**Background**

A maker of photoresist ashers needs a 200 mm wafer cassette elevator indexer. It takes an open cassette from the operator, turns it to the wafer robot and presents one slot after another. The operator sets the cassette down with its wafers upright. The robot takes them lying flat, at one fixed height, on a side 90 degrees round a vertical axis from the operator. It empties a cassette from the lowest slot upward and refills it in reverse order.

**Goals**

- Reach all 25 slots, and move to the next one within 0.6 s.
- Turn between the two sides within 4 s.
- Leave 10 mm free under the lowest wafer for the robot's blade.
- Repeat the cassette's place on its seat within 0.5 mm in plan.
- Ask no more than 30 N of the operator, apart from carrying the cassette, and set the cassette down no faster than 0.15 m/s.
- With power cut, let the cassette sink no more than 1 mm, and hold the robot side against 5 N at the outer edge.
- Stay locked and undamaged under a careless 100 N push at the operator side.

**Constraints**

- 200 units a year.
- SEMI E1 style cassette, up to 4.5 kg loaded: slots at 6.35 mm, first wafer 25.4 mm above the feet, H-bar 12.7 mm wide, legs 216 mm overall and 5 mm thick.
- Flat host deck with an opening, and two M10 bolts 203 mm apart on one side of it. At most 640 mm above the deck face and 180 mm below, in every position.
- At most 15 kg.
- 24 V DC, 3 A; no compressed air. Signals by 25-way D-sub.
- Cleanroom downflow, 18 to 30 °C, wiped with isopropanol. Nothing that runs during transfer may lie above a wafer.
- The maker is an equipment builder with its own machine shop and assembly room. Its suppliers cover castings, mouldings, sheet metal, grinding, heat treatment, plating, circuit boards and cables.

**Design reasoning**

## Three movements, and the loads they carry

The cassette must tilt 90°, swing 90° and sink slot by slot. 24 steps of 6.35 mm reach all 25 slots, and one more shows that the last is empty: 158.75 mm of lift.

A full cassette weighs up to 4.5 kg. Platform and cradle add an estimated 1.5 and 2.7 kg, so the lift moves 8.7 kg, or 85 N.

The worst bending comes at loading, with the cradle lowered behind the column. The cassette's weight then acts 136 mm behind the guides, and with the cradle's own weight makes 10 N·m. A 100 N push on the cradle's end, 264 mm behind the guides, raises that to 36 N·m.

## Where the column can stand

| Choice | Taken | Alternative, and why it loses |
|---|---|---|
| Column | Between the wings, rising into the cassette's emptied slots | Seat on struts above the column: 166 mm taller, 726 mm above the deck against 640. Column behind the cassette: stands where the cradle turns |
| Lift | Lead screw 10 x 3.175 | Ball screw: 85 N drives it backwards, so it needs a brake |
| Swing drive | Motor beside the spindle, belt 5.6:1 | Motor under the spindle: housing 95.5, cap 5, motor 78 and about 20 for a coupling make 199 mm below the deck against 180. Direct, it also gives only 0.6 N·m at half its holding torque |
| Tilt | By hand, with damper hinges | Motor: its wires would have to follow the lift |

The column works only because the robot empties from below. Every wafer still in the cassette stays above the screw and bushes. The H-bar passes between column and sensor bar with 3.15 mm each side.

## A lift that counts slots and stays put

Two screw turns make one slot. With a 20:40 belt that is four motor turns, or 800 full steps, so no rounding error builds up.

The lead angle at the 8.6 mm mean diameter is atan(3.175 / 27.0) = 6.7°. An acetal nut with friction above about 0.12 therefore locks itself. The price is an efficiency near 36%. A steady 26 N in the belt at 12.7 mm radius still gives 2π x 0.36 x 0.33 / 0.003175 = 235 N, 2.8 times the moving weight.

Two 12 mm rods guide the carriage through 57 mm ball bushes. The 36 N·m case puts 18 N·m on each bush. Over two thirds of its length that is a couple of 18 / 0.038 = 470 N, while the whole bush, evenly loaded, is rated 657 N, so each half about 330. On that rating the bush is overloaded. Before release I need its maker's static moment rating; if that is below 18 N·m, each rod must get two bushes set further apart, in a taller carriage and column, for which about 25 mm of height is free. Where the wings step outward, in front of the pivots, each takes about 16 N·m on a section 34 x 6.35 mm: 70 MPa.

## Holding two stations without current

The spindle runs in two 6004 bearings 81 mm apart. Swinging about 14 kg up to 45°/s in 1 s takes roughly 0.2 N·m, and leaving the detent 1.7. The drive gives 0.6 x 5.6 = 3.36, rated as 3.3 N·m.

At the operator side a solenoid pin, 150 mm from the spindle, drops into a brass socket. At the robot side a ball plunger drops into a hardened ring: about 75 N on a 45° flank at 20 mm gives 1.5 N·m, and friction brings it to about 1.7. The swing motor therefore needs no holding current there.

## Turning a full cassette by hand

The cradle pivots at the rear of the wings. Two posts carry the cassette's back, and two shoes on the rails hold its legs and H-bar. Two ball plungers in the left shoe press it against the right one. With the cradle upright, the shoes' soles lie 1.2 mm below the cassette's feet, so it stands on the wings alone.

Lowered and full, the cradle needs 5.2 N·m to raise, and 0.2 against drag. At the rollers, 198 mm out, that is 27 N. Each hinge gives 3.5 N·m at 25°/s near either end, so a full cradle lands at 5.2 / 7 x 25 = 19°/s. A beam from the column to a reflector on the cradle blocks all drives until the cradle is seated.

## What 200 a year makes sensible

Most pieces are needed 200 or 400 times a year, too few to repay casting or moulding tools. I keep to plate, bar and sheet, with simple outlines and holes from few sides.

| Pieces | Material | Process |
|---|---|---|
| Plates, blocks, motor legs and tray, spine, upright, sensor bar, belt cover, carriage, wings, front stops, arms, crossbars, shoes, latch bracket, spacer and lever | Aluminium 6061-T6 | Milled, black anodised |
| Spindle housing, bearing cap, swing pulley, cage rods | Aluminium 6061-T6 | Turned, pulley's teeth milled, anodised |
| Heat sink | Aluminium 6061-T6 | Milled, bare |
| Sensor disc, swing flag | Aluminium 5052-H32 | Laser cut; flag bent |
| Spindle, rails, ball studs | Stainless 17-4PH | Turned; spindle journals ground |
| Posts, hub, lock pin and guide, axles, bearing and pulley spacers | Stainless 303 | Turned; posts polished |
| Detent ring | Stainless 440C | Turned, hardened, ground |
| Lock and lift flags, bush keeper, spring anchor, strike pad | Stainless 304 | Laser cut; flags bent |
| Guide rods | Hardened shaft steel | Cut, ends machined |
| Lock socket; rollers; sensor posts | Brass; acetal; phenolic | Turned |
| Control board | FR4 | Etched, assembled |
| Latch springs | Spring steel 301 | Coiled |

I buy motors, solenoid, lead screw and nut, damper hinges, ball plungers, bearings, belts, small pulleys, sensors, driver module, connectors and fasteners. The right wing also carries a sprung latch lever.

## Building from the deck upward

1. Build the spindle unit with bearings, detent, cap and pulley, and hang it from the mounting plate.
2. Add legs, motor tray and belt, then the sensor disc on its rods.
3. On the swing plate build hub, lock, lift motor, screw, rods, carriage, spine and top block with their sensors, then the board with the sensor bar. Lower this group onto the spindle.
4. Screw on the wings.
5. Build the cradle on the bench with its pivot blocks, and set the left shoe's plungers flush with its wall. Lower the cradle onto the wings and screw it from below. Tighten the hinge screws and set the rail stops.
6. Lay the harness, aim the cradle beam and teach the positions.

## Check against the brief

- **25 slots:** met; 160.3 mm between the end sensors, 166 between the stops.
- **Next slot in 0.6 s:** met by calculation; 6.35 / 20 plus a 0.18 s ramp is 0.5 s.
- **Turn in 4 s:** met by calculation; 90 / 45 plus a 1 s ramp is 3 s.
- **10 mm under the lowest wafer:** met in the blade's path; 12 mm above the board's top edge, the highest fixed point. The front stops, beside that path, leave 9.8 mm.
- **0.5 mm repeatability:** to be tested. The shoes leave 0.3 and 0.15 mm each way, so two loadings of a loose cassette could lie 0.67 mm apart, and hinge play adds to it. That is why the left shoe has its plungers. Their balls reach out 0.8 mm and the gap there is 0.6 once the cassette lies against the right shoe, so each still gives 8 + 6 x 0.2 / 0.8 = 9.5 N. Together that is 19 N, against roughly 0.3 x 44 = 13 N of friction under a full cassette. It leaves 2 x 0.15 = 0.3 mm fore and aft, and 0.2 for the hinges, whose play has to be measured.
- **30 N:** not shown yet. Raising the cradle comes to 27 N, but on an estimated weight and with under a tenth to spare. The cradle has to be weighed; if it is too heavy, longer posts must carry the rollers further out. The push over the plungers' balls is to be tested. Hurrying against the dampers costs more.
- **0.15 m/s:** to be tested; calculated 0.09 m/s at the cassette's far corner.
- **Sinking at power loss:** to be tested; it depends on the nut's friction.
- **5 N at the robot side:** to be tested; 1.7 N·m at 250 mm is 6.8 N.
- **100 N push:** open until the ball bushes' moment rating is settled, then to be tested. At the lowered cradle's outer corner, about 400 mm from the spindle, it puts 100 x 400 / 150 = 267 N on the lock pin. At most 6 mm of lever bends the 8 mm pin with 267 x 6 / 50 = 32 MPa, against a yield of about 200, so the pin holds. Its socket stands by the grip of one M5 screw, which the test must include.
- **Height and depth:** met; 560 mm above the deck as the rail tips swing up, about 615 as a cassette's corner passes over the pivot, and 157.5 below.
- **15 kg:** met on estimate. The unit comes to between 12.5 and 13.3 kg; to be weighed.
- **Cassette:** the seat follows the brief's sizes; the fit in the shoes, and the push over the plungers' balls, are to be tested with real cassettes.
- **Deck bolts:** met; two 12 mm slots at 203 mm.
- **24 V, 3 A:** to be tested. **No air, D-sub:** met.
- **Nothing running above wafers:** met; rollers and hinges move only at loading.
- **Cleanroom, temperature, wiping:** to be tested, above all the dampers at 18 and 30 °C.
- **200 a year:** the processes suit it; the machining hours per unit still have to be set against the shop's capacity.

I accept some weak spots. The unit can't serve slots in random order. Between its stations nothing holds the swing when power fails. An empty cradle seats with only 0.44 N·m against 0.2 of drag, so the operator has to push it home. Under a cassette the plungers add friction over the last half degree: 2 x 0.3 x 19 = 11 N at 102 mm, or 1.2 N·m, which makes that push about 5 N at the rollers. An empty cassette may be too light to pass the balls by itself; the operator has to push it onto the soles.

design.py (build123d, millimetres) builds the pieces and their assembly, and ends with product, the parts list, where each made piece names the folder of its shop programs. Its other words: bodies: what moves as one, the first standing still; joins: how the copies of a body hold; joints: a tree, each at 0 in the pose drawn; after: joints that move first; stops: copies that meet at the end of a range; couples: gears, screws, belts and cables; followers: pushed along until they touch; springs: their two ends; order: each copy with the way it comes from, and how far; show: about six seconds of the product at work; stands: false if it is held, hung or bolted down; mounted: what a wall, door or bench holds; part_of: the larger machine; carries: the load of its use; yearly: how many are made in a year; spec: the ratings, loads, sizes and flows of such a product; drives: what moves each axis; tools: tool points with their payload; unit: two parts of one bought reducer or screw; harnesses: wires and cables with their ends, holds and runs, cut to length. Part 1 of 5:

FILE: design.py
"""200 mm wafer cassette elevator indexer: a tilting cradle on a lead-screw lift, on a belt-driven swing base."""
import functools
import math

from build123d import *


UP, DOWN, LEFT, RIGHT, FRONT, REAR = (0, 0, 1), (0, 0, -1), (-1, 0, 0), (1, 0, 0), (0, -1, 0), (0, 1, 0)
SIDES = (-1, 1)
ON_BASE, UNDER_FACE = (Align.CENTER, Align.CENTER, Align.MIN), (Align.CENTER, Align.CENTER, Align.MAX)


def polar(radius, angle):
    return radius * math.cos(math.radians(angle)), radius * math.sin(math.radians(angle))


def bolt_circle(diameter, count, start=0):
    return [polar(diameter / 2, start + 360 * k / count) for k in range(count)]


def both_sides(*points):
    return [(side * x, *rest) for side in SIDES for x, *rest in points]


def belt_centres(pitch, teeth, large, small):
    """Distance between the axes of two toothed pulleys under an endless belt."""
    straight, step = pitch * (teeth - (large + small) / 2), pitch * (large - small) / (2 * math.pi)
    centres = straight / 2
    for _ in range(40):
        lean = math.asin(step / centres)
        centres = (straight / 2 - step * lean) / math.cos(lean)
    return centres


# Stock
PLATE_QUARTER, PLATE, BAR, SHEET_THIN, SHEET, SHEET_THICK = 6.35, 9.5, 12.7, 0.76, 1.21, 3.04

# Metric screws
PITCH = {2.5: 0.45, 3: 0.5, 4: 0.7, 5: 0.8, 6: 1, 8: 1.25, 12: 1.75}
CLEAR = {2.5: 2.9, 3: 3.4, 4: 4.5, 5: 5.5, 6: 6.6, 8: 9}
CAP_HEAD = {2.5: 4.5, 3: 5.5, 4: 7, 5: 8.5, 6: 10, 8: 13}
CAP_KEY = {2.5: 2, 3: 2.5, 4: 3, 5: 4, 6: 5, 8: 6}
LOW_KEY = {3: 2, 4: 2.5, 5: 3, 6: 4}
WASHER = {2.5: (2.7, 6, 0.5), 3: (3.2, 7, 0.5), 4: (4.3, 9, 0.8), 5: (5.3, 10, 1)}  # bore, outside, thickness
TOOTHED_WASHER = {3: (3.2, 6, 0.4), 4: (4.3, 8, 0.5), 5: (5.3, 10, 0.6)}  # DIN 6798 A
SPLIT_WASHER = (5.1, 9.2, 1.2)  # DIN 127 B, M5
COUNTERBORE = {d: head + 1 for d, head in CAP_HEAD.items()}
TOOTHED_SEAT = {d: washer[1] + 1 for d, washer in TOOTHED_WASHER.items()}
FINE_PITCH = 1
RELIEF = {0.5: (0.8, 1.3), 0.7: (1.1, 1.3), 0.8: (1.3, 1.5), 1: (1.6, 2)}  # by pitch: under the thread's diameter, width
DRILL_POINT, REAM_STOCK = 0.3, 0.2  # the point's length in diameters; stock on the diameter

# Press fits: dowel holes are reamed under (as much over where the dowel slips), and the upper bearings' seats bored to N6
DOWEL_FIT, BEARING_FIT, HEAD_BEARING_FIT = 0.02, 0.02, 0.01

# Mounting plate; the spindle's axis is x = y = 0
MOUNT_X, MOUNT_Y, MOUNT_Z = (-80, 147), (-62, 190), 157.5
MOUNT_TOP = MOUNT_Z + PLATE
MOUNT_BORE = 38
DECK_SLOTS, DECK_SLOT_L, DECK_SLOT_W = [(79, -38), (79, 165)], 34, 12

# Spindle and its housing
HOUSING_Z, HOUSING_D, FLANGE_D, LOWER_FLANGE_H, UPPER_FLANGE_H = 62, 63.5, 82, 14, 12.5
HOUSING_PILOT_D, HOUSING_PILOT_H, HOUSING_BORE = 50, 2, 37
HOUSING_SCREWS = bolt_circle(71, 6, 30)
SPINDLE_BEARING = (20, 27, 42, 12)  # 6004: bore, inner ring, outside, width
UPPER_BEARING_Z = 143
PRELOAD_SPRING, PRELOAD_H, BEARING_FLOAT = (35, 41.6, 0.5), 2, 0.5  # wave washer on the lower bearing's sliding outer ring, and the room under that ring
CAP_H, LOCK_NUT_H = 5, 6
CAP_Z = HOUSING_Z - CAP_H
SPINDLE_D, SPINDLE_END_D = 19, 16
SPINDLE_Z, PULLEY_SHOULDER_Z, HUB_SHOULDER_Z, SPINDLE_TOP = 36.5, 54, 214, 232.5
COLLAR_D, COLLAR_H, COLLAR_Z, LOWER_JOURNAL_Z = 25, 4, UPPER_BEARING_Z + SPINDLE_BEARING[3], HOUSING_Z + 2
TOMMY_HOLE_D, TOMMY_HOLE_Z = 5, 182
KEY_W, KEY_L, KEY_Z, KEY_DEPTH, HUB_KEY_DEPTH = 5, 14, 45, 3, 2.3  # DIN 6885
DRIVE_PIN_D, DRIVE_PIN_L, DRIVE_PIN_Z, DRIVE_PIN_ANGLE = 4, 24, 218, 45
DRIVE_SLOT_DEPTH = DRIVE_PIN_Z + DRIVE_PIN_D / 2 + 0.5 - HUB_SHOULDER_Z
SWING, SWING_OVER = 90, 2
STOP_PIN_R, STOP_PIN_D, STOP_PIN_L, STOP_PIN_OUT, STOP_PIN_ANGLE = 26, 6, 16, 5, 135

# Transfer detent: a ball plunger in the housing's rear drops into a hardened ring that is keyed to the spindle, and holds 1.7 N m without power
DETENT_RING_D, DETENT_RING_H, DETENT_NOTCH, SLEEVE_BORE = 35, 16, 3.4, SPINDLE_BEARING[0] + 0.1
DETENT_D, DETENT_L, DETENT_BALL, DETENT_STROKE, DETENT_GAP = 12, 22, 8, 2.5, 0.3
DETENT_RING_Z, DETENT_TRACK = UPPER_BEARING_Z - DETENT_RING_H, DETENT_RING_H - 1
DETENT_Z = DETENT_RING_Z + DETENT_TRACK / 2
DETENT_AT, DETENT_TRAVEL = (0, (DETENT_RING_D + DETENT_BALL) / 2, DETENT_Z), [DETENT_GAP - DETENT_STROKE, DETENT_GAP]
SPINDLE_WAIST = (HOUSING_Z + SPINDLE_BEARING[3] + 4, DETENT_RING_Z - 4)

# Swing belt, HTD 3M
HTD3 = {"pitch": 3, "width": 9, "back": 0.8, "land": 0.38, "groove": 2, "depth": 1.28, "corner": 0.3, "tooth": [(0.45, 1.1), (0.85, 0.55), (0.98, 0)]}
SWING_TEETH = (141, 112, 20)  # belt, large pulley, small pulley
SWING_MOTOR_Y = belt_centres(HTD3["pitch"], *SWING_TEETH)
SWING_BELT_Z, PULLEY_Z, PULLEY_RIM_Z, PULLEY_TOP, PULLEY_HUB_D = 49, 36, 43, 56, 35
SHAFT_FLAT = 0.5  # under a set screw

# Swing motor, round NEMA 23, on its tray
NEMA23_SIDE, NEMA23_HOLES, NEMA23_PILOT, NEMA23_SHAFT, NEMA23_FLANGE = 56.4, 47.14, 38.1, 6.35, 5
SWING_MOTOR_D, SWING_MOTOR_L, SWING_STATOR, SWING_SHAFT_L = 56, 78, (14.5, 60), 30
TRAY_Z, TRAY_FLOOR, TRAY_H, TRAY_HALF, TRAY_Y, TRAY_LUG = 68, 6, 27, 49.5, (43, 133), 13
TRAY_TOP, TRAY_BORE = TRAY_Z + TRAY_FLOOR, NEMA23_PILOT + 0.1
LEG_X, LEG_Y, LEG_L, LEG_SCREW_PITCH = 43, 75, 50, 26
LEG_SCREWS = both_sides(*[(LEG_X, LEG_Y + side * LEG_SCREW_PITCH / 2) for side in SIDES])
SWING_MOTOR_SCREWS = both_sides(*[(NEMA23_HOLES / 2, SWING_MOTOR_Y + side * NEMA23_HOLES / 2) for side in SIDES])
JACK_Z, SWING_PINION = 85.5, (NEMA23_SHAFT, 23, 14)  # bore, flanges, hub

# Sensor disc and its rods
DISC_Z, DISC_D, DISC_BORE, DISC_FLAT_Y = 2.2, 135, 42, 24
DISC_TOP = DISC_Z + SHEET_THICK
CAGE_ROD_D, CAGE_R = 9.5, 62
CAGE_RODS, SPARE_ROD_HOLE = [polar(CAGE_R, angle) for angle in (16, 164, -52)], polar(CAGE_R, -128)
SWING_SENSOR_R, SWING_SENSOR_ANGLES, SWING_SENSOR_HOLES, SWING_SENSOR_FOOT, SENSOR_ADJUST = 41.5, (0, 180, 270), 23, 2.5, 13
SWING_VANE_R, SWING_VANE_W, VANE_DROP = 40.5, 25, 28.5
SWING_FLAG_CIRCLE, VANE_W, FINGER_W, FINGER_L = 54, 8, 1.6, 8
SWING_VANE_ANGLE = SWING_SENSOR_ANGLES[2] + math.degrees(math.atan2((SWING_VANE_W - FINGER_W) / 2, SWING_VANE_R))
SWING_FLAG_SCREWS = bolt_circle(SWING_FLAG_CIRCLE, 2, SWING_VANE_ANGLE + 90)
FLAG_RING_D, FLAG_RING_BORE = SWING_FLAG_CIRCLE + 10, PULLEY_HUB_D + 1

# Slotted optical switches
FORK_W, FORK_SLOT, FORK_DEPTH, FORK_T = 13, 5, 9, 6.35
SIDE_FORK_L, SIDE_FORK_W, SIDE_FORK_HOLES, SIDE_FORK_HEEL = 18, 25.4, 19, 4
SLIM_FORK_L, SLIM_FORK_HOLES, SLIM_FORK_HEEL = 17, 8, 3.5

# Swing plate and hub
SWING_Z = 207.5
SWING_TOP = SWING_Z + PLATE
SWING_LEFT, SWING_RIGHT, SWING_FRONT, SWING_REAR = -167, 49, -55, 174
SWING_OUTLINE = [(SWING_LEFT, SWING_FRONT), (SWING_RIGHT, SWING_FRONT), (SWING_RIGHT, 135), (20, SWING_REAR), (-85, SWING_REAR), (SWING_LEFT, 122)]
SPARE_HOLES = [(-161, 32), (-149, -39)]
HUB_D, HUB_Z, HUB_TOP, HUB_FOOT_D, HUB_PILOT_D, HUB_BOSS_TOP, HUB_SCREW_Z = 75, 223, 238, 56, 28, 254, 242
HUB_SCREWS, LEVEL_SCREWS = bolt_circle(43, 4), bolt_circle(64, 2)

# Swing lock
LOCK_X, LOCK_Y, LOCK_STROKE = -4, 150, 6
SOLENOID_D, SOLENOID_H, SOLENOID_NOSE_D, SOLENOID_NOSE_L, PLUNGER_D = 18, 36, 12, 9, 7
SOCKET_D, SOCKET_H = 15, 17
SOCKET_DEPTH, LOCK_PIN_D, LOCK_PIN_IN, LOCK_STUD_L = 8, 8, 5, 6.5
LOCK_PIN_Z, LOCK_FLAG_Z = MOUNT_TOP + SOCKET_H, 195.5
LOCK_SLOT, LOCK_TOMMY_D, LOCK_TOMMY_Z, PLUNGER_THREAD_L = 1.6, 2.5, 205.5, 7
LOCK_GUIDE_D, LOCK_GUIDE_Z = 15, LOCK_PIN_Z + 1
LOCK_GUIDE_SINK, LOCK_GUIDE_BORE, LOCK_WINDOW_W, LOCK_WINDOW_Z, SOLENOID_HOLE = 7, LOCK_PIN_D + 0.2, 9, LOCK_FLAG_Z - 1, 12.5
LOCK_FLAG_REACH, LOCK_FLAG_H, LOCK_FLAG_HEEL, LOCK_FLAG_HOLE = 19, 32.5, 4, 4.2
LOCK_FLAG_SLOT = (LOCK_X, LOCK_Y - LOCK_FLAG_REACH)
LOCK_SENSOR = (LOCK_X - 11.5, LOCK_FLAG_SLOT[1])
LOCK_SENSOR_SCREWS = [(LOCK_SENSOR[0], LOCK_SENSOR[1] + side * SIDE_FORK_HOLES / 2) for side in SIDES]

# Lift column; from here on x is counted from the column's centre plane
COLUMN_X = -82
SCREW_Y, SCREW_D, SCREW_ROOT, SCREW_LEAD, JOURNAL_D = 45, 10, 7.2, 3.175, 6
GUIDE_D, GUIDE_X, GUIDE_Y = 12, 17.5, 58
GUIDES = both_sides((GUIDE_X, GUIDE_Y))
GUIDE_SPIGOT, GUIDE_SPIGOT_L = 8, 3
FOOT_HALF, FOOT_Y, FOOT_H = 30, (10, 71), 14
FOOT_TOP = SWING_TOP + FOOT_H
FOOT_SCREWS, FOOT_SINK = both_sides((21, 30)), 6
FOOT_BEARING, HEAD_BEARING = (6, 10.2, 19, 6), (6, 8.2, 13, 5)  # 626 and 686
FOOT_BORE, HEAD_BORE = 16, 11
SPINE_HALF, SPINE_Y = 20.5, 121.25
SPINE_SCREWS = both_sides((11, SPINE_Y))
HEAD_Z, HEAD_H, HEAD_HALF, HEAD_FRONT = 460, 8, 23, 31
LIFT_FLAG_X, LIFT_FLAG_Z, LIFT_FLAG_W, HOME_SENSOR_Y = 17, 441.5, 27, 15.5
LIFT_BLADE_L, LIFT_BLADE_H, LIFT_VANE_Y, LIFT_VANE_DROP, LIFT_FLAG_HOLE = 29, 5.3, (-11, -3.5), 7, 3.2
LIFT_FLAG_SCREWS = [(27.5, LIFT_FLAG_Z), (38, LIFT_FLAG_Z)]
HOME_SENSOR_SCREWS = [(LIFT_FLAG_X + side * SIDE_FORK_HOLES / 2, HOME_SENSOR_Y) for side in SIDES]
SENSOR_POST_D, SENSOR_POST_H = 8, 37

# Cradle sensor, on the spine's side: its beam runs up beside the column, through the cassette's open back, to a strip under the upper crossbar.
# It comes back at every height of the lift, but only while the cradle is within 0.4 degrees of its stops
BEAM_BOX_W, BEAM_BOX_Y, BEAM_BOX_Z, BEAM_BOX_H, BEAM_BOX_HOLES, BEAM_AIM = 8, (117, 135), 247.5, 27, 19, 1.6
BEAM_X, REFLECTOR_L, REFLECTOR_W, REFLECTOR_T = SPINE_HALF + BEAM_BOX_W / 2, 30, 2.5, 0.4
BEAM_SCREW_ZS = [BEAM_BOX_Z + side * BEAM_BOX_HOLES / 2 for side in SIDES]

# Lift motor, NEMA 17, and its 2 mm belt
GT2 = {"pitch": 2, "width": 6, "back": 0.38, "land": 0.25, "groove": 1.3, "depth": 0.78, "corner": 0.15, "tooth": [(0.3, 0.68), (0.63, 0)]}
LIFT_TEETH = (79, 40, 20)  # belt, screw pulley, motor pulley
LIFT_MOTOR_Y = SCREW_Y + belt_centres(GT2["pitch"], *LIFT_TEETH)
NEMA17_SIDE, NEMA17_HOLES, NEMA17_PILOT, NEMA17_SHAFT, LIFT_MOTOR_L, LIFT_SHAFT_L = 42.3, 31, 22, 5, 34, 24
LIFT_MOTOR_SCREWS, LIFT_MOTOR_SINK = both_sides(*[(NEMA17_HOLES / 2, LIFT_MOTOR_Y + side * NEMA17_HOLES / 2) for side in SIDES]), 3.5
LIFT_STATOR, ENCODER_D, ENCODER_H = (8, 25), 22, 11
LIFT_BELT_Z, PULLEY_FLANGE, PULLEY_HUB_L = 195, 1, 7
SCREW_PULLEY, LIFT_PINION = (JOURNAL_D, 28, 18), (NEMA17_SHAFT, 16, 16)  # bore, flanges, hub
LIFT_PULLEY_HALF = GT2["width"] / 2 + 0.5 + PULLEY_FLANGE
SCREW_Z = LIFT_BELT_Z - LIFT_PULLEY_HALF - 8
COVER_Y, COVER_D, COVER_H, COVER_WALL, COVER_SCREW_X, COVER_SINK = 70, 88, 30.5, 2.5, 36, 4.4
COVER_GATE_W, COVER_SILL = 32, 14

# Board, upright and heat sink
UPRIGHT_X, UPRIGHT_Y, UPRIGHT_L, UPRIGHT_H = -26.75, -32.5, 45, 213
UPRIGHT_TOP = SWING_TOP + UPRIGHT_H
UPRIGHT_SCREWS, UPRIGHT_SINK = [(UPRIGHT_X, UPRIGHT_Y + side * 14) for side in SIDES], 3.5
STANDOFF_D, STANDOFF_L, EXTENSION_L = 8, 24, 10
STANDOFF_THREAD_L, EXTENSION_STUD_L = 8, 6
NYLON_STANDOFFS, EARTH_STANDOFF = [(y, z) for z in (236, 426) for y in (-48, -18)], (-18, 331)  # y, z
STANDOFFS = [*NYLON_STANDOFFS, EARTH_STANDOFF]
BOARD_X = UPRIGHT_X + BAR / 2 + STANDOFF_L
BOARD_Y, BOARD_Z, BOARD_W, BOARD_H, BOARD_T = -72, 186, 78, 283, 1.6
BOARD_SLOT = (COLUMN_X + BOARD_X + BOARD_T / 2, BOARD_Y + BOARD_W / 2)
SINK_W, SINK_H, SINK_LEG, SINK_ROOF, SINK_SINK, SINK_SCREW_YS = 36, 29.5, 14.5, 11, 7.5, (-8, 8)
SINK_X = UPRIGHT_X - BAR / 2
MODULE_L, MODULE_H, MODULE_Z = 38, 15.5, 440.25
HEADER_H, HEADER_OUT, PLUG_OUT, HEADER_Z, HEADER_YS = 11.6, 12.8, 11, 196, (-51.8, -13.5)
HEADER_COLUMNS, DRIVE_COLUMNS, PLUG_LATCH_W = (9, 8), 6, 4  # the two headers differ, so that their plugs can't be swapped
BOARD_SOCKETS = {"J3": (-66, 224), "J4": (-66, 239), "J5": (-62, 459), "J6": (0, 440), "J7": (-66, 254), "J8": (-47, 224)}  # y, z

# Sensor head, on the heat sink; as the platform sinks, the H-bar of a SEMI E1 cassette passes between it and the column
H_BAR_Y, H_BAR_W, H_BAR_PLAY = 21.5, 12.7, 3.15
SENSOR_BAR_Y = (UPRIGHT_Y + UPRIGHT_L / 2, H_BAR_Y - H_BAR_W / 2 - H_BAR_PLAY)
SENSOR_BAR_Z, SENSOR_BAR_H, SENSOR_BAR_HALF, SENSOR_BAR_NECK = 448, 11.5, 33, 21
SENSOR_SHELF_Y, SENSOR_SHELF_H = SENSOR_BAR_Y[1] - SLIM_FORK_L, 4.5
SENSOR_SHELF_TOP = SENSOR_BAR_Z + SENSOR_SHELF_H
BOARD_NOTCH_X, BOARD_NOTCH_Y, SENSOR_BAR_R = (1.5, 9.5), BOARD_Y + BOARD_W + 1.5, 2.5
TONGUE_Z, TONGUE_H, TONGUE_L, TONGUE_PLAY, TONGUE_ROOM = UPRIGHT_TOP + SINK_H - SINK_ROOF / 2, 6, 1.3, 0.04, 1.5  # sets the bar's height in the heat sink
SENSOR_BAR_SCREWS, SENSOR_BAR_SINK = [(x, TONGUE_Z) for x in (-15, -5)], 9.5  # x, z
EYE_W, EYE_L, EYE_H = SENSOR_BAR_HALF - SENSOR_BAR_NECK, 20, 13.5  # the two reflective sensors
EYE_NOSE, EYE_SINK, EYE_LEAD, EYE_SETBACK, EYE_RISE = 8.5, 5.5, 9.5, 1.5, 1  # they stand back from the H-bar as it swings up
EYES = both_sides((SENSOR_BAR_NECK + EYE_W / 2, SENSOR_BAR_Y[1] - EYE_SETBACK - EYE_NOSE))
TOP_SENSOR_Y = SENSOR_SHELF_Y + SLIM_FORK_HEEL
TOP_SENSOR_SCREWS = [(LIFT_FLAG_X + side * SLIM_FORK_HOLES / 2, TOP_SENSOR_Y) for side in SIDES]
LIFT_OVER, BLADE_ROOM, BLADE_ROOM_Y = 3, 2, 1.5  # the flag cuts the top sensor's beam, the lift's zero, so far before the stop; its room in the bar
LIFT_BLADE_TOP = SENSOR_BAR_Z - FORK_T / 2 + LIFT_OVER - LIFT_FLAG_Z

# Carriage
CARRIAGE_Z, CARRIAGE_H, CARRIAGE_HALF, CARRIAGE_Y = 401.5, 51, 52.5, (33, 71)
EAR_HALF, EAR_H = 56, 15
BUSH_D, BUSH_L, BUSH_LIP, BUSH_LIP_D, BUSH_FIT = 21, 57, 0.8, 18, 0.01
BUSH_GROOVE_D, BUSH_GROOVE_W, BUSH_GROOVE_IN = 20, 1.3, 5.5  # LM12L
KEEPER_W, KEEPER_SCREWS = 26, both_sides((4, 66))
NUT_THREAD_D, NUT_THREAD_L, NUT_HEAD_D, NUT_HEAD_L = 16, 14, 19, 12
NUT_SEAT_D, SCREW_PASSAGE, NUT_LOCK_RISE = NUT_HEAD_D + 1, SCREW_D + 2, 7
STOP_OUT, DOWN_STOP, UP_STOP = 7.5, (-25, 40), (-17, 38.5)
STOP_WELL_D, STOP_WELL = 7, 3  # in the foot block, for the lower stop's head
STROKE = CARRIAGE_Z - STOP_OUT - FOOT_TOP + STOP_WELL

# Wings and stops. A 200 mm cassette to SEMI E1 stands on the wings with the two legs of its H end, the wafers' axis over its H-bar and its back against the posts
WING_Z = CARRIAGE_Z + CARRIAGE_H
WING_TOP = WING_Z + PLATE_QUARTER
CASSETTE_W, CASSETTE_LEG = 216, 5  # over its legs, and their thickness
WING_IN, WING_OUT, WING_FRONT, WING_REAR, WING_STEP, WING_NECK = 43.5, 120, -106, 131, 86, 72
CHEEK_X, BLOCK_OUT, BLOCK_TOP, CHEEK_R = 116, 128.5, 509.5, 18
CHEEK_Y = WING_REAR - CHEEK_R
WING_OUTLINE = [(84, WING_FRONT), (WING_OUT, WING_FRONT), (WING_OUT, 45), (106, 45), (106, WING_STEP), (BLOCK_OUT, WING_STEP),
                (BLOCK_OUT, WING_REAR), (WING_NECK, WING_REAR), (WING_NECK, WING_STEP), (WING_IN, WING_STEP), (WING_IN, -20)]
WING_SCREWS, WING_PINS = ([(49.5, y) for y in ys] for ys in ((44.5, 59.5), (37, 67)))
WING_SINK_D, WING_SINK, WING_PIN_D, WING_PIN_L = 8, 2.5, 3, 12
BLOCK_SCREWS = [((CHEEK_X + BLOCK_OUT) / 2, CHEEK_Y + side * 12) for side in SIDES]
FRONT_STOP, FRONT_STOP_W, FRONT_STOP_H, FRONT_STOP_JAW, FRONT_STOP_LEAD = (95, -102), 13.5, 25, 3, 4
FRONT_STOP_SLOT = PLATE_QUARTER + 0.45  # takes the wing as it is rolled
FRONT_STOP_SCREWS = [(FRONT_STOP[0] + side * 3.25, FRONT_STOP[1]) for side in SIDES]

# Cradle
PIVOT_Y, PIVOT_Z, TILT = 124, 490, 90  # the lowered crossbar lies behind the column at every height of the lift
POST_X, POST_Y, POST_Z, POST_D, POST_L = 81, 117, 468.5, 25.4, 238
POST_FOOT_FLAT, POST_HEAD_FLAT, POST_SPOT, POST_SCREW_X = 6.35, 10.7, 3.5, 89
ARM_IN, ARM_OUT, ARM_Y, ARM_Z, ARM_SCREW = 84, 115.3, (107.5, 135), 470, (129, 473.5)
NOSE_IN, NOSE_Y, NOSE_Z = 103, (78, CHEEK_Y - CHEEK_R - 1), 461  # the arm's nose reaches round the pivot block's front, and carries the rail
LOWER_BAR_HALF, LOWER_BAR_Z, NOTCH_HALF, NOTCH_Z, LOWER_BAR_SCREW_X, CRADLE_SCREW_ZS = 114, 473, 34.5, 493, 107.5, (478.25, 504.25)
CREST_HALF, CREST_H, BAR_CORNER = 100, 1, 3.5
UPPER_BAR_HALF, UPPER_BAR_Z, UPPER_BAR_H, UPPER_SCREW_ZS = 91.5, 676, 25.4, (683.5, 696.2)
BEAM_Y = POST_Y + POST_HEAD_FLAT + PLATE_QUARTER / 2
ROLLER_X, ROLLER_Z, ROLLER_D, ROLLER_W, ROLLER_SINK, ROLLER_BOSS_D, ROLLER_BOSS_H = 103, 688, 46, 22, 5, 14, 1
AXLE_D, AXLE_COLLAR_D, AXLE_SEAT, AXLE_STUD_L, ROLLER_PLAY, ROLLER_SINK_D = 7, 9, 11.7, 6.5, 0.2, 11
AXLE_COLLAR_L, AXLE_SEAT_D = ROLLER_X - ROLLER_BOSS_H - ROLLER_PLAY - POST_X - AXLE_SEAT, AXLE_COLLAR_D + 0.5
AXLE_FLATS, AXLE_FLATS_L = 8, 5  # for a spanner

# The rails tilt with the cradle. Its own weight lays them on two stop screws in the wings, which are set so that the posts stand square
RAIL_X, RAIL_Z, RAIL_D, RAIL_FRONT, RAIL_FLAT, RAIL_STOP_Y, RAIL_SPARE_Y = 116.5, 469, 8, -103, 3, -62, -24
RAIL_SPIGOT, RAIL_SPIGOT_L = 7, 12
BALL_D, BALL_RISE, BALL_COLLAR_H, BALL_STUD_L, BALL_YS, NOSE_BALL = 9.5, 7.5, 1.8, 5.5, (-98, 66), (107.5, 471)
BALL_FLATS, BALL_FLATS_H = 4, 2.8  # for a spanner

# Two sealed damper hinges in the arms let the cradle sink softly onto either stop, and hold it nowhere between
HINGE_D, HINGE_L, HINGE_FIT, HINGE_SHAFT, HINGE_NECK, HINGE_SQUARE, HINGE_SQUARE_L = 16, 20, 0.05, 8, 0.4, 6, 12
HINGE_SOCKET, HINGE_PILOT, HINGE_SCREW_SEAT, HINGE_SCREW_Z = HINGE_SQUARE + 0.04, 6.2, 7, 501

# A pin in each arm runs in an arc of its pivot block, whose upper end stops the lowered cradle
TILT_PIN_R, TILT_PIN_D, TILT_PIN_L, TILT_PIN_OUT, TILT_PIN_PLAY, TILT_UNDER = 19, 6, 16, 6, 0.4, 3
TILT_PIN_ANGLE = 180 + TILT / 2
TILT_PIN = polar(TILT_PIN_R, TILT_PIN_ANGLE)  # y, z from the pivot

# A shoe under each rail holds the cassette by its leg and takes its H-bar between two lugs. Its sole lies in a pocket of the wing, clear of the standing cassette,
# picks it up after half a degree and carries it until it lies on the posts
SHOE_IN, SHOE_OUT, SHOE_L, SHOE_TOP, SHOE_LEAD, SHOE_CORNER = 93, 121.5, 60, RAIL_Z - 2, 3, 3
SOLE_T, SOLE_DROP, SIDE_PLAY, LUG_PLAY, LUG_W, SHOE_ROOM, SOLE_ROOM = 2, 1.2, 0.3, 0.15, 8, 1.5, 0.6
SOLE_TOP, SHOE_WALL = WING_TOP - SOLE_DROP, CASSETTE_W / 2 + SIDE_PLAY
SHOE_Z, LUG_OUT, LUG_GAP = SOLE_TOP - SOLE_T, CASSETTE_W / 2 - CASSETTE_LEG - SHOE_LEAD, H_BAR_W + 2 * LUG_PLAY
SHOE_VEE, SHOE_SCREW_YS = RAIL_D / math.sqrt(2), [side * 18 for side in SIDES]  # from the rail's axis to the groove's root; from the H-bar's middle
POCKET_FLOOR = SHOE_Z - SOLE_ROOM - WING_Z

# Two ball plungers in the left shoe press the cassette against the right one; they pass under the rail's groove
SHOE_PLUNGER_D, SHOE_PLUNGER_L, SHOE_PLUNGER_BALL = 4, 9, 2.5
SHOE_PLUNGER_Z, SHOE_PLUNGER_YS = WING_TOP + 1.7, [side * 9 for side in SIDES]  # y from the H-bar's middle

# Latch lever under the right wing; s runs along the lever from its pivot, to the rear
LATCH_Y, LATCH_Z, LATCH_SLOPE, LATCH_SWING = 0, 433, 11, 6
BRACKET_Y, BRACKET_L, BRACKET_H = -15, 40, 31.5
BRACKET_SCREWS = [(WING_OUT - BAR / 2, y) for y in (BRACKET_Y - 15, BRACKET_Y)]  # in front of the shoe's pocket
SPACER_W, SPACER_H, SPACER_S, SPACER_SCREW_S, SPACER_SINK = 10.5, 22, (-42, 14), (-21, -9), 3.5
LEVER_GAP, LEVER_W, LEVER_H, LEVER_S, SHOULDER_L = 0.2, 13.5, 31, (-55, 76), 10
LEVER_MID = SPACER_W + LEVER_GAP + LEVER_W / 2
SPRING_S, SPRING_RISE, SPRING_D, PAD_S, LEVER_STOP_S, LEVER_POCKET_D = -48.5, 19.75, 4.5, 70, 57, 16
SPRING_L, SPRING_FREE_L, SPRING_WIRE, SPRING_COILS = 61, 55, 0.8, 60
LEVER_TIP_X, PAD_T, LEVER_BORE, LEVER_SINK_D = 1.5, 4.76, 6.02, 11
LEVER_HOLE_S, LEVER_HOLE_D = 35, 8
ANCHOR_SCREWS = [(SPACER_W / 2, side * 6.5) for side in SIDES]
LATCH_BLOCK_X, LATCH_BLOCK_Y = (97, 130), (51, 77)
LATCH_BLOCK_SCREWS = [(101.5, 57), (101.5, 71)]
LATCH_PIN_D, LATCH_PIN_L, LATCH_PIN_OUT = 4, 12, 5

# Harness clips, in the swing plate's frame
CLIP_D, CLIP_W, CLIP_T, CLIP_REACH = 13, 10, 1.4, 14.5
LEFT_CLIPS, RIGHT_CLIPS = [(-160, y) for y in (-43, 103)], [(43, y) for y in (100, 29, -43)]

# The plugs that go to the asher: where the wires leave each plug, their way out, and the plug's long side
HOST_END = ((180, 16, 218), (0.5, -0.84, -0.2), (0.88, 0.38, 0.26))
DRIVE_END = ((224, 38, 249), (-0.6, -0.78, -0.15), (0.79, -0.61, 0))
POWER_END = ((86, 48, 206), (0.8, -0.5, -0.35), (0.4, 0, 0.9))
BASE_END = ((-57, 146, 92), (0.3, 0, -0.95), (0.4, 0.9, 0))
RECEPTACLE, RECEPTACLE_L, RECEPTACLE_W = (-25, 198, 210), 24, 6.6  # of the solenoid's inline pair
HOOD_L, HOOD_W, HOOD_T = 36, 53, 16
TIE_MOUNT, TIE_MOUNT_SIDE, TIE_MOUNT_LEAN, TIE_MOUNT_TURN = (112, -104, 213), 28.5, 15, -40
TIE_BASE, TIE_BASE_SIDE, TIE_BASE_H = (-42, 45), 12.7, 4.5
SADDLES, SADDLE_L, SADDLE_H, SADDLE_FOOT = [(x, SWING_REAR) for x in (-73, -32, 9)], 14, 6, 1.5
SADDLE_BRIDGE, REAR_BUNDLE = 1.2, (SWING_REAR + SADDLE_H + CLIP_D / 2 + 0.4, SWING_Z + 2)  # y, z
ROD_TIE_Z, ROD_TIE_ANGLE, ROD_TIE_BORE, TIE_W, TIE_T = 51, 100, 6.2, 3.6, 1
ROD_TIE_REACH = (CAGE_ROD_D + ROD_TIE_BORE) / 2 + 0.2

# Ties round the sleeves: the bundle's middle, its way, and the side on which the head stands
MAIN_TIE_BORE, BASE_TIE_BORE = 13.3, 7.2
MAIN_TIES = {"fork": ((-152, -72, 205), (-0.8, -0.25, 0.55), UP), "left": ((-175, 40, 224), REAR, UP), "fan": ((172, -42, 222), (0.45, 0.89, 0.05), RIGHT)}
BASE_TIES = {"middle": ((-2, 95, 19), (-0.75, 0.55, 0.35), REAR), "neck": ((-37, 121, 45), (-0.55, 0.45, 0.7), REAR)}

# The main harness is coiled once between its last clip and the tie mount, which keeps it outside the board's sweep;
# the coil takes up the swing, and lies as its weight lays it
SERVICE_LOOP = [(70, -70, 228), (104, -76, 244), (136, -56, 252), (138, -24, 240), (112, -12, 216), (86, -34, 198), (86, -76, 200)]

# Stainless screws: standard, thread, length. All but those in nylon are set with medium threadlocker, as are the ball studs, roller axles, solenoid and lock pin
SCREWS = {
    "Housing screw": ("ISO10642", 5, 20), "Cap screw": ("ISO10642", 4, 12), "Pulley screw": ("ISO4762", 6, 12),
    "Swing flag screw": ("ISO7380", 3, 6), "Leg screw": ("ISO10642", 5, 20), "Tray screw": ("ISO4762", 5, 16),
    "Jack screw": ("ISO7380", 5, 35), "Swing motor screw": ("ISO4762", 4, 12), "Swing pinion screw": ("ISO4026", 3, 4),
    "Cage rod screw": ("ISO10642", 4, 20), "Disc screw": ("ISO7380", 4, 12), "Swing sensor screw": ("ISO7380", 3, 10),
    "Socket screw": ("ISO4762", 5, 16), "Hub screw": ("ISO4762", 8, 30), "Levelling screw": ("ISO4026", 5, 16),
    "Spindle screw": ("ISO4762", 6, 16), "Lock sensor screw": ("ISO4762", 3, 25), "Foot screw": ("ISO4762", 4, 16),
    "Guide foot screw": ("ISO10642", 5, 20), "Spine foot screw": ("ISO10642", 5, 20), "Top block screw": ("ISO10642", 4, 16),
    "Lift motor screw": ("ISO4762", 3, 10), "Lift pulley screw": ("ISO4026", 3, 5), "Cover screw": ("ISO4762", 4, 35),
    "Home sensor screw": ("ISO4762", 3, 50), "Top sensor screw": ("ISO4762", 3, 10), "Sensor bar screw": ("ISO4762", 3, 20),
    "Wafer sensor screw": ("ISO4762", 3, 12), "Upright screw": ("ISO7380", 5, 16), "Standoff screw": ("ISO7380", 3, 20),
    "Board screw": ("ISO7380", 3, 8), "Heat sink screw": ("ISO4762", 4, 30), "Module screw": ("ISO7380", 3, 20),
    "Stop screw": ("ISO4762", 3, 12), "Lift flag screw": ("ISO7380", 3, 6), "Wing screw": ("ISO7380", 4, 12),
    "Pivot block screw": ("ISO4762", 5, 16), "Front stop screw": ("ISO4762", 2.5, 8), "Post screw": ("ISO7380", 4, 20),
    "Lower crossbar screw": ("ISO7380", 5, 16), "Upper crossbar screw": ("ISO7380", 4, 16), "Roller screw": ("ISO7380", 4, 8),
    "Latch bracket screw": ("ISO10642", 3, 12), "Latch spacer screw": ("ISO4762", 3, 16), "Latch block screw": ("ISO4762", 3, 18),
    "Anchor screw": ("ISO7380", 3, 6), "Spring screw": ("ISO7380", 3, 12), "Pad screw": ("ISO7380", 4, 35),
    "Lever tip screw": ("ISO7380", 3, 6), "Clip screw": ("ISO7380", 4, 12), "Keeper screw": ("ISO7380", 3, 8), "Saddle screw": ("ISO7380", 3, 8),
    "Lead nut screw": ("ISO4026", 5, 16), "Hinge screw": ("ISO4026", 4, 8), "Rail screw": ("ISO4026", 4, 5), "Rail stop screw": ("ISO4026", 3, 12),
    "Shoe screw": ("ISO10642", 3, 16), "Arm screw": ("ISO7380", 4, 6), "Cradle sensor screw": ("ISO7380", 3, 12),
}


# ---------------------------------------------------------------- features

def seat(at, way):
    """A place on a face: z points out of the face."""
    return Location(Plane(origin=at, z_dir=way))


def level(points, z):
    return [(x, y, z) for x, y in points]


def in_column(points):
    """Points of the column, in the spindle's frame."""
    return [(x + COLUMN_X, *rest) for x, *rest in points]


def block(xs, ys, zs, mode=Mode.ADD):
    with Locations((sum(xs) / 2, sum(ys) / 2, sum(zs) / 2)):
        Box(xs[1] - xs[0], ys[1] - ys[0], zs[1] - zs[0], mode=mode)


def about(size, middle=0):
    return middle - size / 2, middle + size / 2


def turned(*profile, mode=Mode.ADD):
    """Revolves a profile of (diameter, z) about the z axis."""
    revolve(Face(Wire.make_polygon([(d / 2, 0, z) for d, z in profile])), Axis.Z, mode=mode)


def holes(points, way, d, depth):
    with Locations(*[seat(at, way) for at in points]):
        Cylinder(d / 2, depth, align=UNDER_FACE, mode=Mode.SUBTRACT)


def drilled(points, way, d, depth):
    """Blind holes that end in the drill's point."""
    holes(points, way, d, depth)
    with Locations(*[seat(at, way) * Pos(0, 0, -depth) for at in points]):
        Cone(0, d / 2, 0.3 * d, align=UNDER_FACE, mode=Mode.SUBTRACT)


def tapped(points, way, d, depth, further=3):
    """Blind threads; the tap drill goes some pitches further."""
    drilled(points, way, d - PITCH[d], depth + further * PITCH[d])
    holes(points, way, d, depth)


def reamed(points, way, d, depth):
    """Blind fitting holes; the drill goes further than the reamer."""
    drilled(points, way, round(d - REAM_STOCK, 1), depth + 0.6)
    holes(points, way, d, depth)


def relief(d, shoulder, toward, pitch=None):
    """The groove in which an outside thread runs out; the thread lies above (1) or below (-1) it."""
    under, width = RELIEF[pitch or PITCH[d]]
    turned((d - under, shoulder), (d + 0.1, shoulder), (d + 0.1, shoulder + toward * width), (d - under, shoulder + toward * width), mode=Mode.SUBTRACT)


def countersunk(points, way, d, depth):
    """Clearance holes for ISO 10642 heads."""
    holes(points, way, CLEAR[d], depth)
    with Locations(*[seat(at, way) for at in points]):
        Cone(d / 2, 1.12 * d, 0.62 * d, align=UNDER_FACE, mode=Mode.SUBTRACT)


def counterbored(points, way, d, depth, sink):
    """Clearance holes for ISO 4762 heads."""
    holes(points, way, CLEAR[d], depth)
    holes(points, way, COUNTERBORE[d], sink)


def edges_at(part, axis, *points):
    """The edges along an axis that pass through the given points."""
    return [e for e in part.edges().filter_by(axis) if any((e.center() - Vector(p)).cross(axis.direction).length < 0.01 for p in points)]


def bend(part, axis, inside, outside, thickness):
    """Rounds a corner of sheet to an inside radius of one thickness."""
    fillet(edges_at(part, axis, *inside), thickness)
    fillet(edges_at(part, axis, *outside), 2 * thickness)


def spanner_flats(across, d, length):
    for side in SIDES:
        block(about(d, side * (across + d) / 2), about(d), (0, length), Mode.SUBTRACT)


def hex_socket(z, across, depth):
    corners = [(x, y, z) for x, y in bolt_circle(across / math.cos(math.pi / 6), 6)]
    extrude(Face(Wire.make_polygon(corners)), amount=depth, dir=DOWN, mode=Mode.SUBTRACT)


# ---------------------------------------------------------------- toothed belts

def pitch_radius(form, teeth):
    return teeth * form["pitch"] / (2 * math.pi)


def belt_path(form, teeth):
    """Pitch radii, centre distance, lean and length of the straight runs. The large pulley is at the origin, the small one on +y."""
    large, small, centres = pitch_radius(form, teeth[1]), pitch_radius(form, teeth[2]), belt_centres(form["pitch"], *teeth)
    lean = math.asin((large - small) / centres)
    return large, small, centres, lean, centres * math.cos(lean)


def groove_angles(form, teeth):
    """The angle of one groove of the large and of the small pulley, in mesh with the belt."""
    large, small, centres, lean, run = belt_path(form, teeth)
    return math.degrees(lean), math.degrees(lean + (-run % form["pitch"]) / small)


def groove_sizes(form, teeth):
    """Radii of the tips and of the grooves' centres, and the angle from a groove to the centre of a tooth's rounded corner."""
    tip = pitch_radius(form, teeth) - form["land"]
    centre, corner, apart = tip - form["depth"] + form["groove"] / 2, tip - form["corner"], form["groove"] / 2 + form["corner"]
    return tip, centre, math.degrees(math.acos((centre ** 2 + corner ** 2 - apart ** 2) / (2 * centre * corner)))


def toothed_face(form, teeth, start=0):
    tip, centre, mouth = groove_sizes(form, teeth)
    flank = Vector(centre, 0) + (Vector(polar(tip - form["corner"], mouth)) - (centre, 0)).normalized() * form["groove"] / 2
    with BuildLine() as tooth:
        RadiusArc(polar(tip, -mouth), (flank.X, -flank.Y), -form["corner"])
        ThreePointArc((flank.X, -flank.Y), (tip - form["depth"], 0), flank)
        RadiusArc(flank, polar(tip, mouth), -form["corner"])
        CenterArc((0, 0), tip, mouth, 360 / teeth - 2 * mouth)
    return Face(Wire([edge.rotate(Axis.Z, start + 360 * k / teeth) for k in range(teeth) for edge in tooth.edges()]))


def make_belt(form, teeth):
    large, small, centres, lean, run = belt_path(form, teeth)
    wrap = small * (math.pi - 2 * lean)

    def point(s, out):
        """s along the pitch line from where it leaves the large pulley, and out from it."""
        s %= teeth[0] * form["pitch"]
        if s < run:
            y, radius, angle, on = 0, large, lean, s
        elif s < run + wrap:
            y, radius, angle, on = centres, small, lean + (s - run) / small, 0
        elif s < 2 * run + wrap:
            y, radius, angle, on = centres, small, math.pi - lean, s - run - wrap
        else:
            y, radius, angle, on = 0, large, math.pi - lean + (s - 2 * run - wrap) / large, 0
        return (radius + out) * math.cos(angle) - on * math.sin(angle), y + (radius + out) * math.sin(angle) + on * math.cos(angle)

    tooth = [(-u, depth) for u, depth in form["tooth"][::-1]] + form["tooth"]
    a, b, c, d = (point(s, form["back"]) for s in (0, run, run + wrap, 2 * run + wrap))
    with BuildPart() as belt:
        with BuildSketch():
            with BuildLine():
                Line(a, b)
                ThreePointArc(b, (0, centres + small + form["back"]), c)
                Line(c, d)
                ThreePointArc(d, (0, -large - form["back"]), a)
            make_face()
            Polygon(*[point(k * form["pitch"] + u, -form["land"] - depth) for k in range(teeth[0]) for u, depth in tooth], align=None, mode=Mode.SUBTRACT)
        extrude(amount=form["width"] / 2, both=True)
    return belt.part


def set_screw_rise(form):
    """From the belt's middle to the set screw in a flanged pulley's hub."""
    return form["width"] / 2 + 0.5 + PULLEY_FLANGE + PULLEY_HUB_L / 2


def make_flanged_pulley(form, teeth, start, bore, flange_d, hub_d):
    half = form["width"] / 2 + 0.5
    with BuildPart() as pulley:
        extrude(toothed_face(form, teeth, start), amount=half, both=True)
        with Locations((0, 0, half), (0, 0, -half - PULLEY_FLANGE)):
            Cylinder(flange_d / 2, PULLEY_FLANGE, align=ON_BASE)
        with Locations((0, 0, set_screw_rise(form))):
            Cylinder(hub_d / 2, PULLEY_HUB_L)
        Hole(bore / 2)
        for way in (RIGHT, REAR):
            holes([Vector(way) * hub_d / 2 + (0, 0, set_screw_rise(form))], way, 3, hub_d / 2)
    return pulley.part


# ---------------------------------------------------------------- standard parts

@functools.cache
def make_screw(standard, d, length):
    shank = [(0, -length), (0.8 * d, -length), (d, 0.1 * d - length)]
    with BuildPart() as screw:
        if standard == "ISO4762":
            turned(*shank, (d, 0), (CAP_HEAD[d], 0), (CAP_HEAD[d], 0.9 * d), (CAP_HEAD[d] - 0.2 * d, d), (0, d))
            hex_socket(d, CAP_KEY[d], 0.55 * d)
        elif standard == "ISO10642":
            turned(*shank, (d, -0.62 * d), (2.24 * d, 0), (0, 0))
            hex_socket(0, LOW_KEY[d], 0.44 * d)
        elif standard == "ISO7380":
            with BuildSketch(Plane.XZ):
                with BuildLine():
                    Polyline((0.4 * d, 0.55 * d), (0, 0.55 * d), *[(across / 2, z) for across, z in shank], (d / 2, 0), (0.95 * d, 0), (0.95 * d, 0.08 * d))
                    RadiusArc((0.95 * d, 0.08 * d), (0.4 * d, 0.55 * d), -1.1 * d)
                make_face()
            revolve(axis=Axis.Z)
            hex_socket(0.55 * d, LOW_KEY[d], 0.33 * d)
        else:
            turned(*shank, (d, 0), (0, 0))
            hex_socket(0, d / 2, 0.5 * d)
    return screw.part


@functools.cache
def make_ring(bore, outside, height):
    with BuildPart() as ring:
        turned((bore, 0), (outside, 0), (outside, height), (bore, height))
    return ring.part


def make_split_washer():
    """Pressed flat."""
    plain = make_ring(*SPLIT_WASHER)
    with BuildPart() as washer:
        add(plain)
        block((0, SPLIT_WASHER[1]), about(0.6), (0, SPLIT_WASHER[2]), Mode.SUBTRACT)
    return washer.part


def make_inner_ring(bearing):
    return make_ring(bearing[0], bearing[1], bearing[3])


def make_outer_ring(bearing):
    bore, inner, outside, width = bearing
    land = outside - (inner - bore)
    with BuildPart() as ring:
        turned((inner + 0.1, 0.3), (land, 0.3), (land, 0), (outside, 0), (outside, width), (land, width), (land, width - 0.3), (inner + 0.1, width - 0.3))
    return ring.part


@functools.cache
def make_nut(d, across, height):
    with BuildPart() as nut:
        with BuildSketch():
            RegularPolygon(across / 2, 6, major_radius=False)
        extrude(amount=height)
        turned((d, 0), (across, 0), (1.2 * across, 0.06 * across), (1.2 * across, height - 0.06 * across), (across, height), (d, height), mode=Mode.INTERSECT)
    return nut.part


def make_insert_nut(d, across, height):
    plain = make_nut(d, across, height)
    with BuildPart() as nut:
        add(plain)
        turned((d, height), (0.94 * across, height), (0.8 * across, height + 0.3 * d), (d, height + 0.3 * d))
    return nut.part


def make_dowel(d, length):
    with BuildPart() as pin:
        Cylinder(d / 2, length, align=ON_BASE)
        chamfer(pin.edges().filter_by(GeomType.CIRCLE), 0.1 * d)
    return pin.part


def make_lock_nut():
    with BuildPart() as nut:  # KM4
        turned((20, 0), (32, 0), (32, LOCK_NUT_H - 1.5), (26, LOCK_NUT_H), (20, LOCK_NUT_H))
        with PolarLocations(16, 4):
            Box(4, 4, LOCK_NUT_H, align=ON_BASE, mode=Mode.SUBTRACT)
    return nut.part


def make_key():
    with BuildPart() as key:
        with BuildSketch(Plane.YZ):
            SlotOverall(KEY_L, KEY_W, rotation=90)
        extrude(amount=KEY_W)
    return key.part


def make_shoulder_screw():
    with BuildPart() as screw:  # ISO 7379, 6 x 10, M5
        turned((0, -9.5), (4, -9.5), (5, -9), (5, 0), (5.97, 0), (5.97, SHOULDER_L), (10, SHOULDER_L), (10, SHOULDER_L + 4.5), (0, SHOULDER_L + 4.5))
        hex_socket(SHOULDER_L + 4.5, 3, 2.5)
    return screw.part


def make_linear_bush():
    with BuildPart() as bush:
        add(make_ring(GUIDE_D + 0.04, BUSH_D, BUSH_L))
        with Locations((0, 0, BUSH_GROOVE_IN), (0, 0, BUSH_L - BUSH_GROOVE_IN - BUSH_GROOVE_W)):
            add(make_ring(BUSH_GROOVE_D, BUSH_D + 1, BUSH_GROOVE_W), mode=Mode.SUBTRACT)
    return bush.part


def make_detent_plunger():
    """The nose lies on z = 0; its rolled lip keeps the ball in."""
    rest, bore = DETENT_BALL / 2 - DETENT_STROKE, DETENT_BALL + 0.06
    lip, floor = 2 * math.sqrt((DETENT_BALL / 2) ** 2 - rest ** 2), DETENT_BALL
    with BuildPart() as plunger:
        turned((lip, 0), (DETENT_D - 2, 0), (DETENT_D, 1), (DETENT_D, DETENT_L - 1), (DETENT_D - 2, DETENT_L), (0, DETENT_L),
               (0, floor), (bore, floor), (bore, 0.5))
        block(about(DETENT_D), about(2), (DETENT_L - 2.5, DETENT_L), Mode.SUBTRACT)
    return plunger.part


def make_detent_ball():
    with BuildPart() as ball:
        Sphere(DETENT_BALL / 2)
    return ball.part


def make_preload_spring():
    bore, outside, thickness = PRELOAD_SPRING
    wave = (PRELOAD_H - thickness) / 2
    rims = [Edge.make_spline([(*polar(d / 2, angle), wave + polar(wave, 3 * angle)[0]) for angle in range(0, 360, 10)], periodic=True) for d in (bore, outside)]
    with BuildPart() as spring:
        extrude(Face.make_surface_from_curves(*rims), amount=thickness, dir=UP)
    return spring.part


def make_hinge_barrel():
    """Knurled; its mouth lies on z = 0."""
    with BuildPart() as barrel:
        Cylinder(HINGE_D / 2, HINGE_L, align=UNDER_FACE)
        chamfer(barrel.edges().sort_by(Axis.Z)[0], 0.6)
        holes([(0, 0, 0)], UP, HINGE_SHAFT + 0.04, HINGE_L - 2)
    return barrel.part

def make_hinge_shaft():
    end = HINGE_NECK + HINGE_SQUARE_L
    with BuildPart() as shaft:
        turned((0, 2 - HINGE_L), (HINGE_SHAFT, 2 - HINGE_L), (HINGE_SHAFT, end - 1.5), (HINGE_SHAFT - 3, end), (0, end))
        with BuildSketch(Plane.XY.offset(HINGE_NECK)):
            Circle(HINGE_SHAFT)
            Rectangle(HINGE_SQUARE, HINGE_SQUARE, mode=Mode.SUBTRACT)
        extrude(amount=HINGE_SQUARE_L, mode=Mode.SUBTRACT)
    return shaft.part


def make_cable_clip():
    """The cable runs along y through the origin; the legs lie under it and point to +x."""
    outside = CLIP_D / 2 + CLIP_T
    with BuildPart() as clip:
        Cylinder(outside, CLIP_W, rotation=(90, 0, 0))
        block((0, CLIP_REACH + CLIP_W / 2), about(CLIP_W), (-outside, 2 * CLIP_T - outside))
        fillet(clip.edges().filter_by(Axis.Z).group_by(Axis.X)[-1], 4)
        Cylinder(CLIP_D / 2, CLIP_W, rotation=(90, 0, 0), mode=Mode.SUBTRACT)
        holes([(CLIP_REACH, 0, -outside)], DOWN, 4.4, 2 * CLIP_T)
    return clip.part


# ---------------------------------------------------------------- bought units

def make_swing_motor_bells():
    """The flange lies on z = 0, and the shaft points down."""
    low, high = SWING_STATOR
    with BuildPart() as bells:
        with BuildSketch():
            RectangleRounded(NEMA23_SIDE, NEMA23_SIDE, 4)
            with GridLocations(NEMA23_HOLES, NEMA23_HOLES, 2, 2):
                Circle(2.5, mode=Mode.SUBTRACT)
        extrude(amount=NEMA23_FLANGE)
        turned((0, -1.6), (NEMA23_PILOT, -1.6), (NEMA23_PILOT, 0), (SWING_MOTOR_D, 0), (SWING_MOTOR_D, low), (30, low), (30, high),
               (SWING_MOTOR_D, high), (SWING_MOTOR_D, SWING_MOTOR_L - 1), (SWING_MOTOR_D - 2, SWING_MOTOR_L), (0, SWING_MOTOR_L))
        holes([(0, 0, -1.6)], DOWN, NEMA23_SHAFT + 0.1, 12)
    return bells.part


def make_swing_motor_stator():
    return make_ring(30, SWING_MOTOR_D, SWING_STATOR[1] - SWING_STATOR[0])


def make_motor_shaft(d, length):
    with BuildPart() as shaft:
        turned((0, -length), (d - 0.6, -length), (d, 0.3 - length), (d, 10), (0, 10))
        block((d / 2 - SHAFT_FLAT, d), about(d), (-length, -8), Mode.SUBTRACT)
    return shaft.part


def make_lift_motor():
    with BuildPart() as motor:
        Box(NEMA17_SIDE, NEMA17_SIDE, LIFT_MOTOR_L, align=ON_BASE)
        chamfer(motor.edges().filter_by(Axis.Z), 4.5)
        Cylinder(NEMA17_PILOT / 2, 2, align=UNDER_FACE)
        holes([(0, 0, -2)], DOWN, NEMA17_SHAFT + 0.1, 12.4)
        holes([(x, y - LIFT_MOTOR_Y, 0) for x, y in LIFT_MOTOR_SCREWS], DOWN, 3, 4.5)
        with Locations((0, 0, LIFT_STATOR[0])):  # the laminations' corners lie back from the end bells
            with PolarLocations(28, 4, 45):
                Box(6, 20, LIFT_STATOR[1] - LIFT_STATOR[0], align=ON_BASE, mode=Mode.SUBTRACT)
    return motor.part


def make_lift_encoder():
    with BuildPart() as encoder:
        Cylinder(ENCODER_D / 2, ENCODER_H, align=ON_BASE)
        fillet(encoder.edges().sort_by(Axis.Z)[-1], 1.5)
        block((0, ENCODER_D / 2 + 2), about(9), about(5, ENCODER_H / 2))
    return encoder.part


def make_solenoid():
    with BuildPart() as case:
        turned((PLUNGER_D + 0.1, -SOLENOID_NOSE_L), (SOLENOID_NOSE_D, -SOLENOID_NOSE_L), (SOLENOID_NOSE_D, 0), (SOLENOID_D, 0),
               (SOLENOID_D, SOLENOID_H - 0.8), (SOLENOID_D - 1.6, SOLENOID_H), (0, SOLENOID_H),
               (0, 18 + LOCK_STROKE), (PLUNGER_D + 2.1, 18 + LOCK_STROKE), (PLUNGER_D + 2.1, 6), (PLUNGER_D + 0.1, 6))
    return case.part


def make_plunger():
    end = LOCK_FLAG_Z + SHEET_THIN - SWING_TOP
    with BuildPart() as plunger:
        turned((0, end), (PLUNGER_D, end), (PLUNGER_D, 6), (PLUNGER_D + 2, 6), (PLUNGER_D + 2, 18), (0, 18))
        holes([(0, 0, end)], DOWN, 4, PLUNGER_THREAD_L)
        holes([(0, PLUNGER_D / 2, LOCK_TOMMY_Z - SWING_TOP)], REAR, LOCK_TOMMY_D, PLUNGER_D)
    return plunger.part
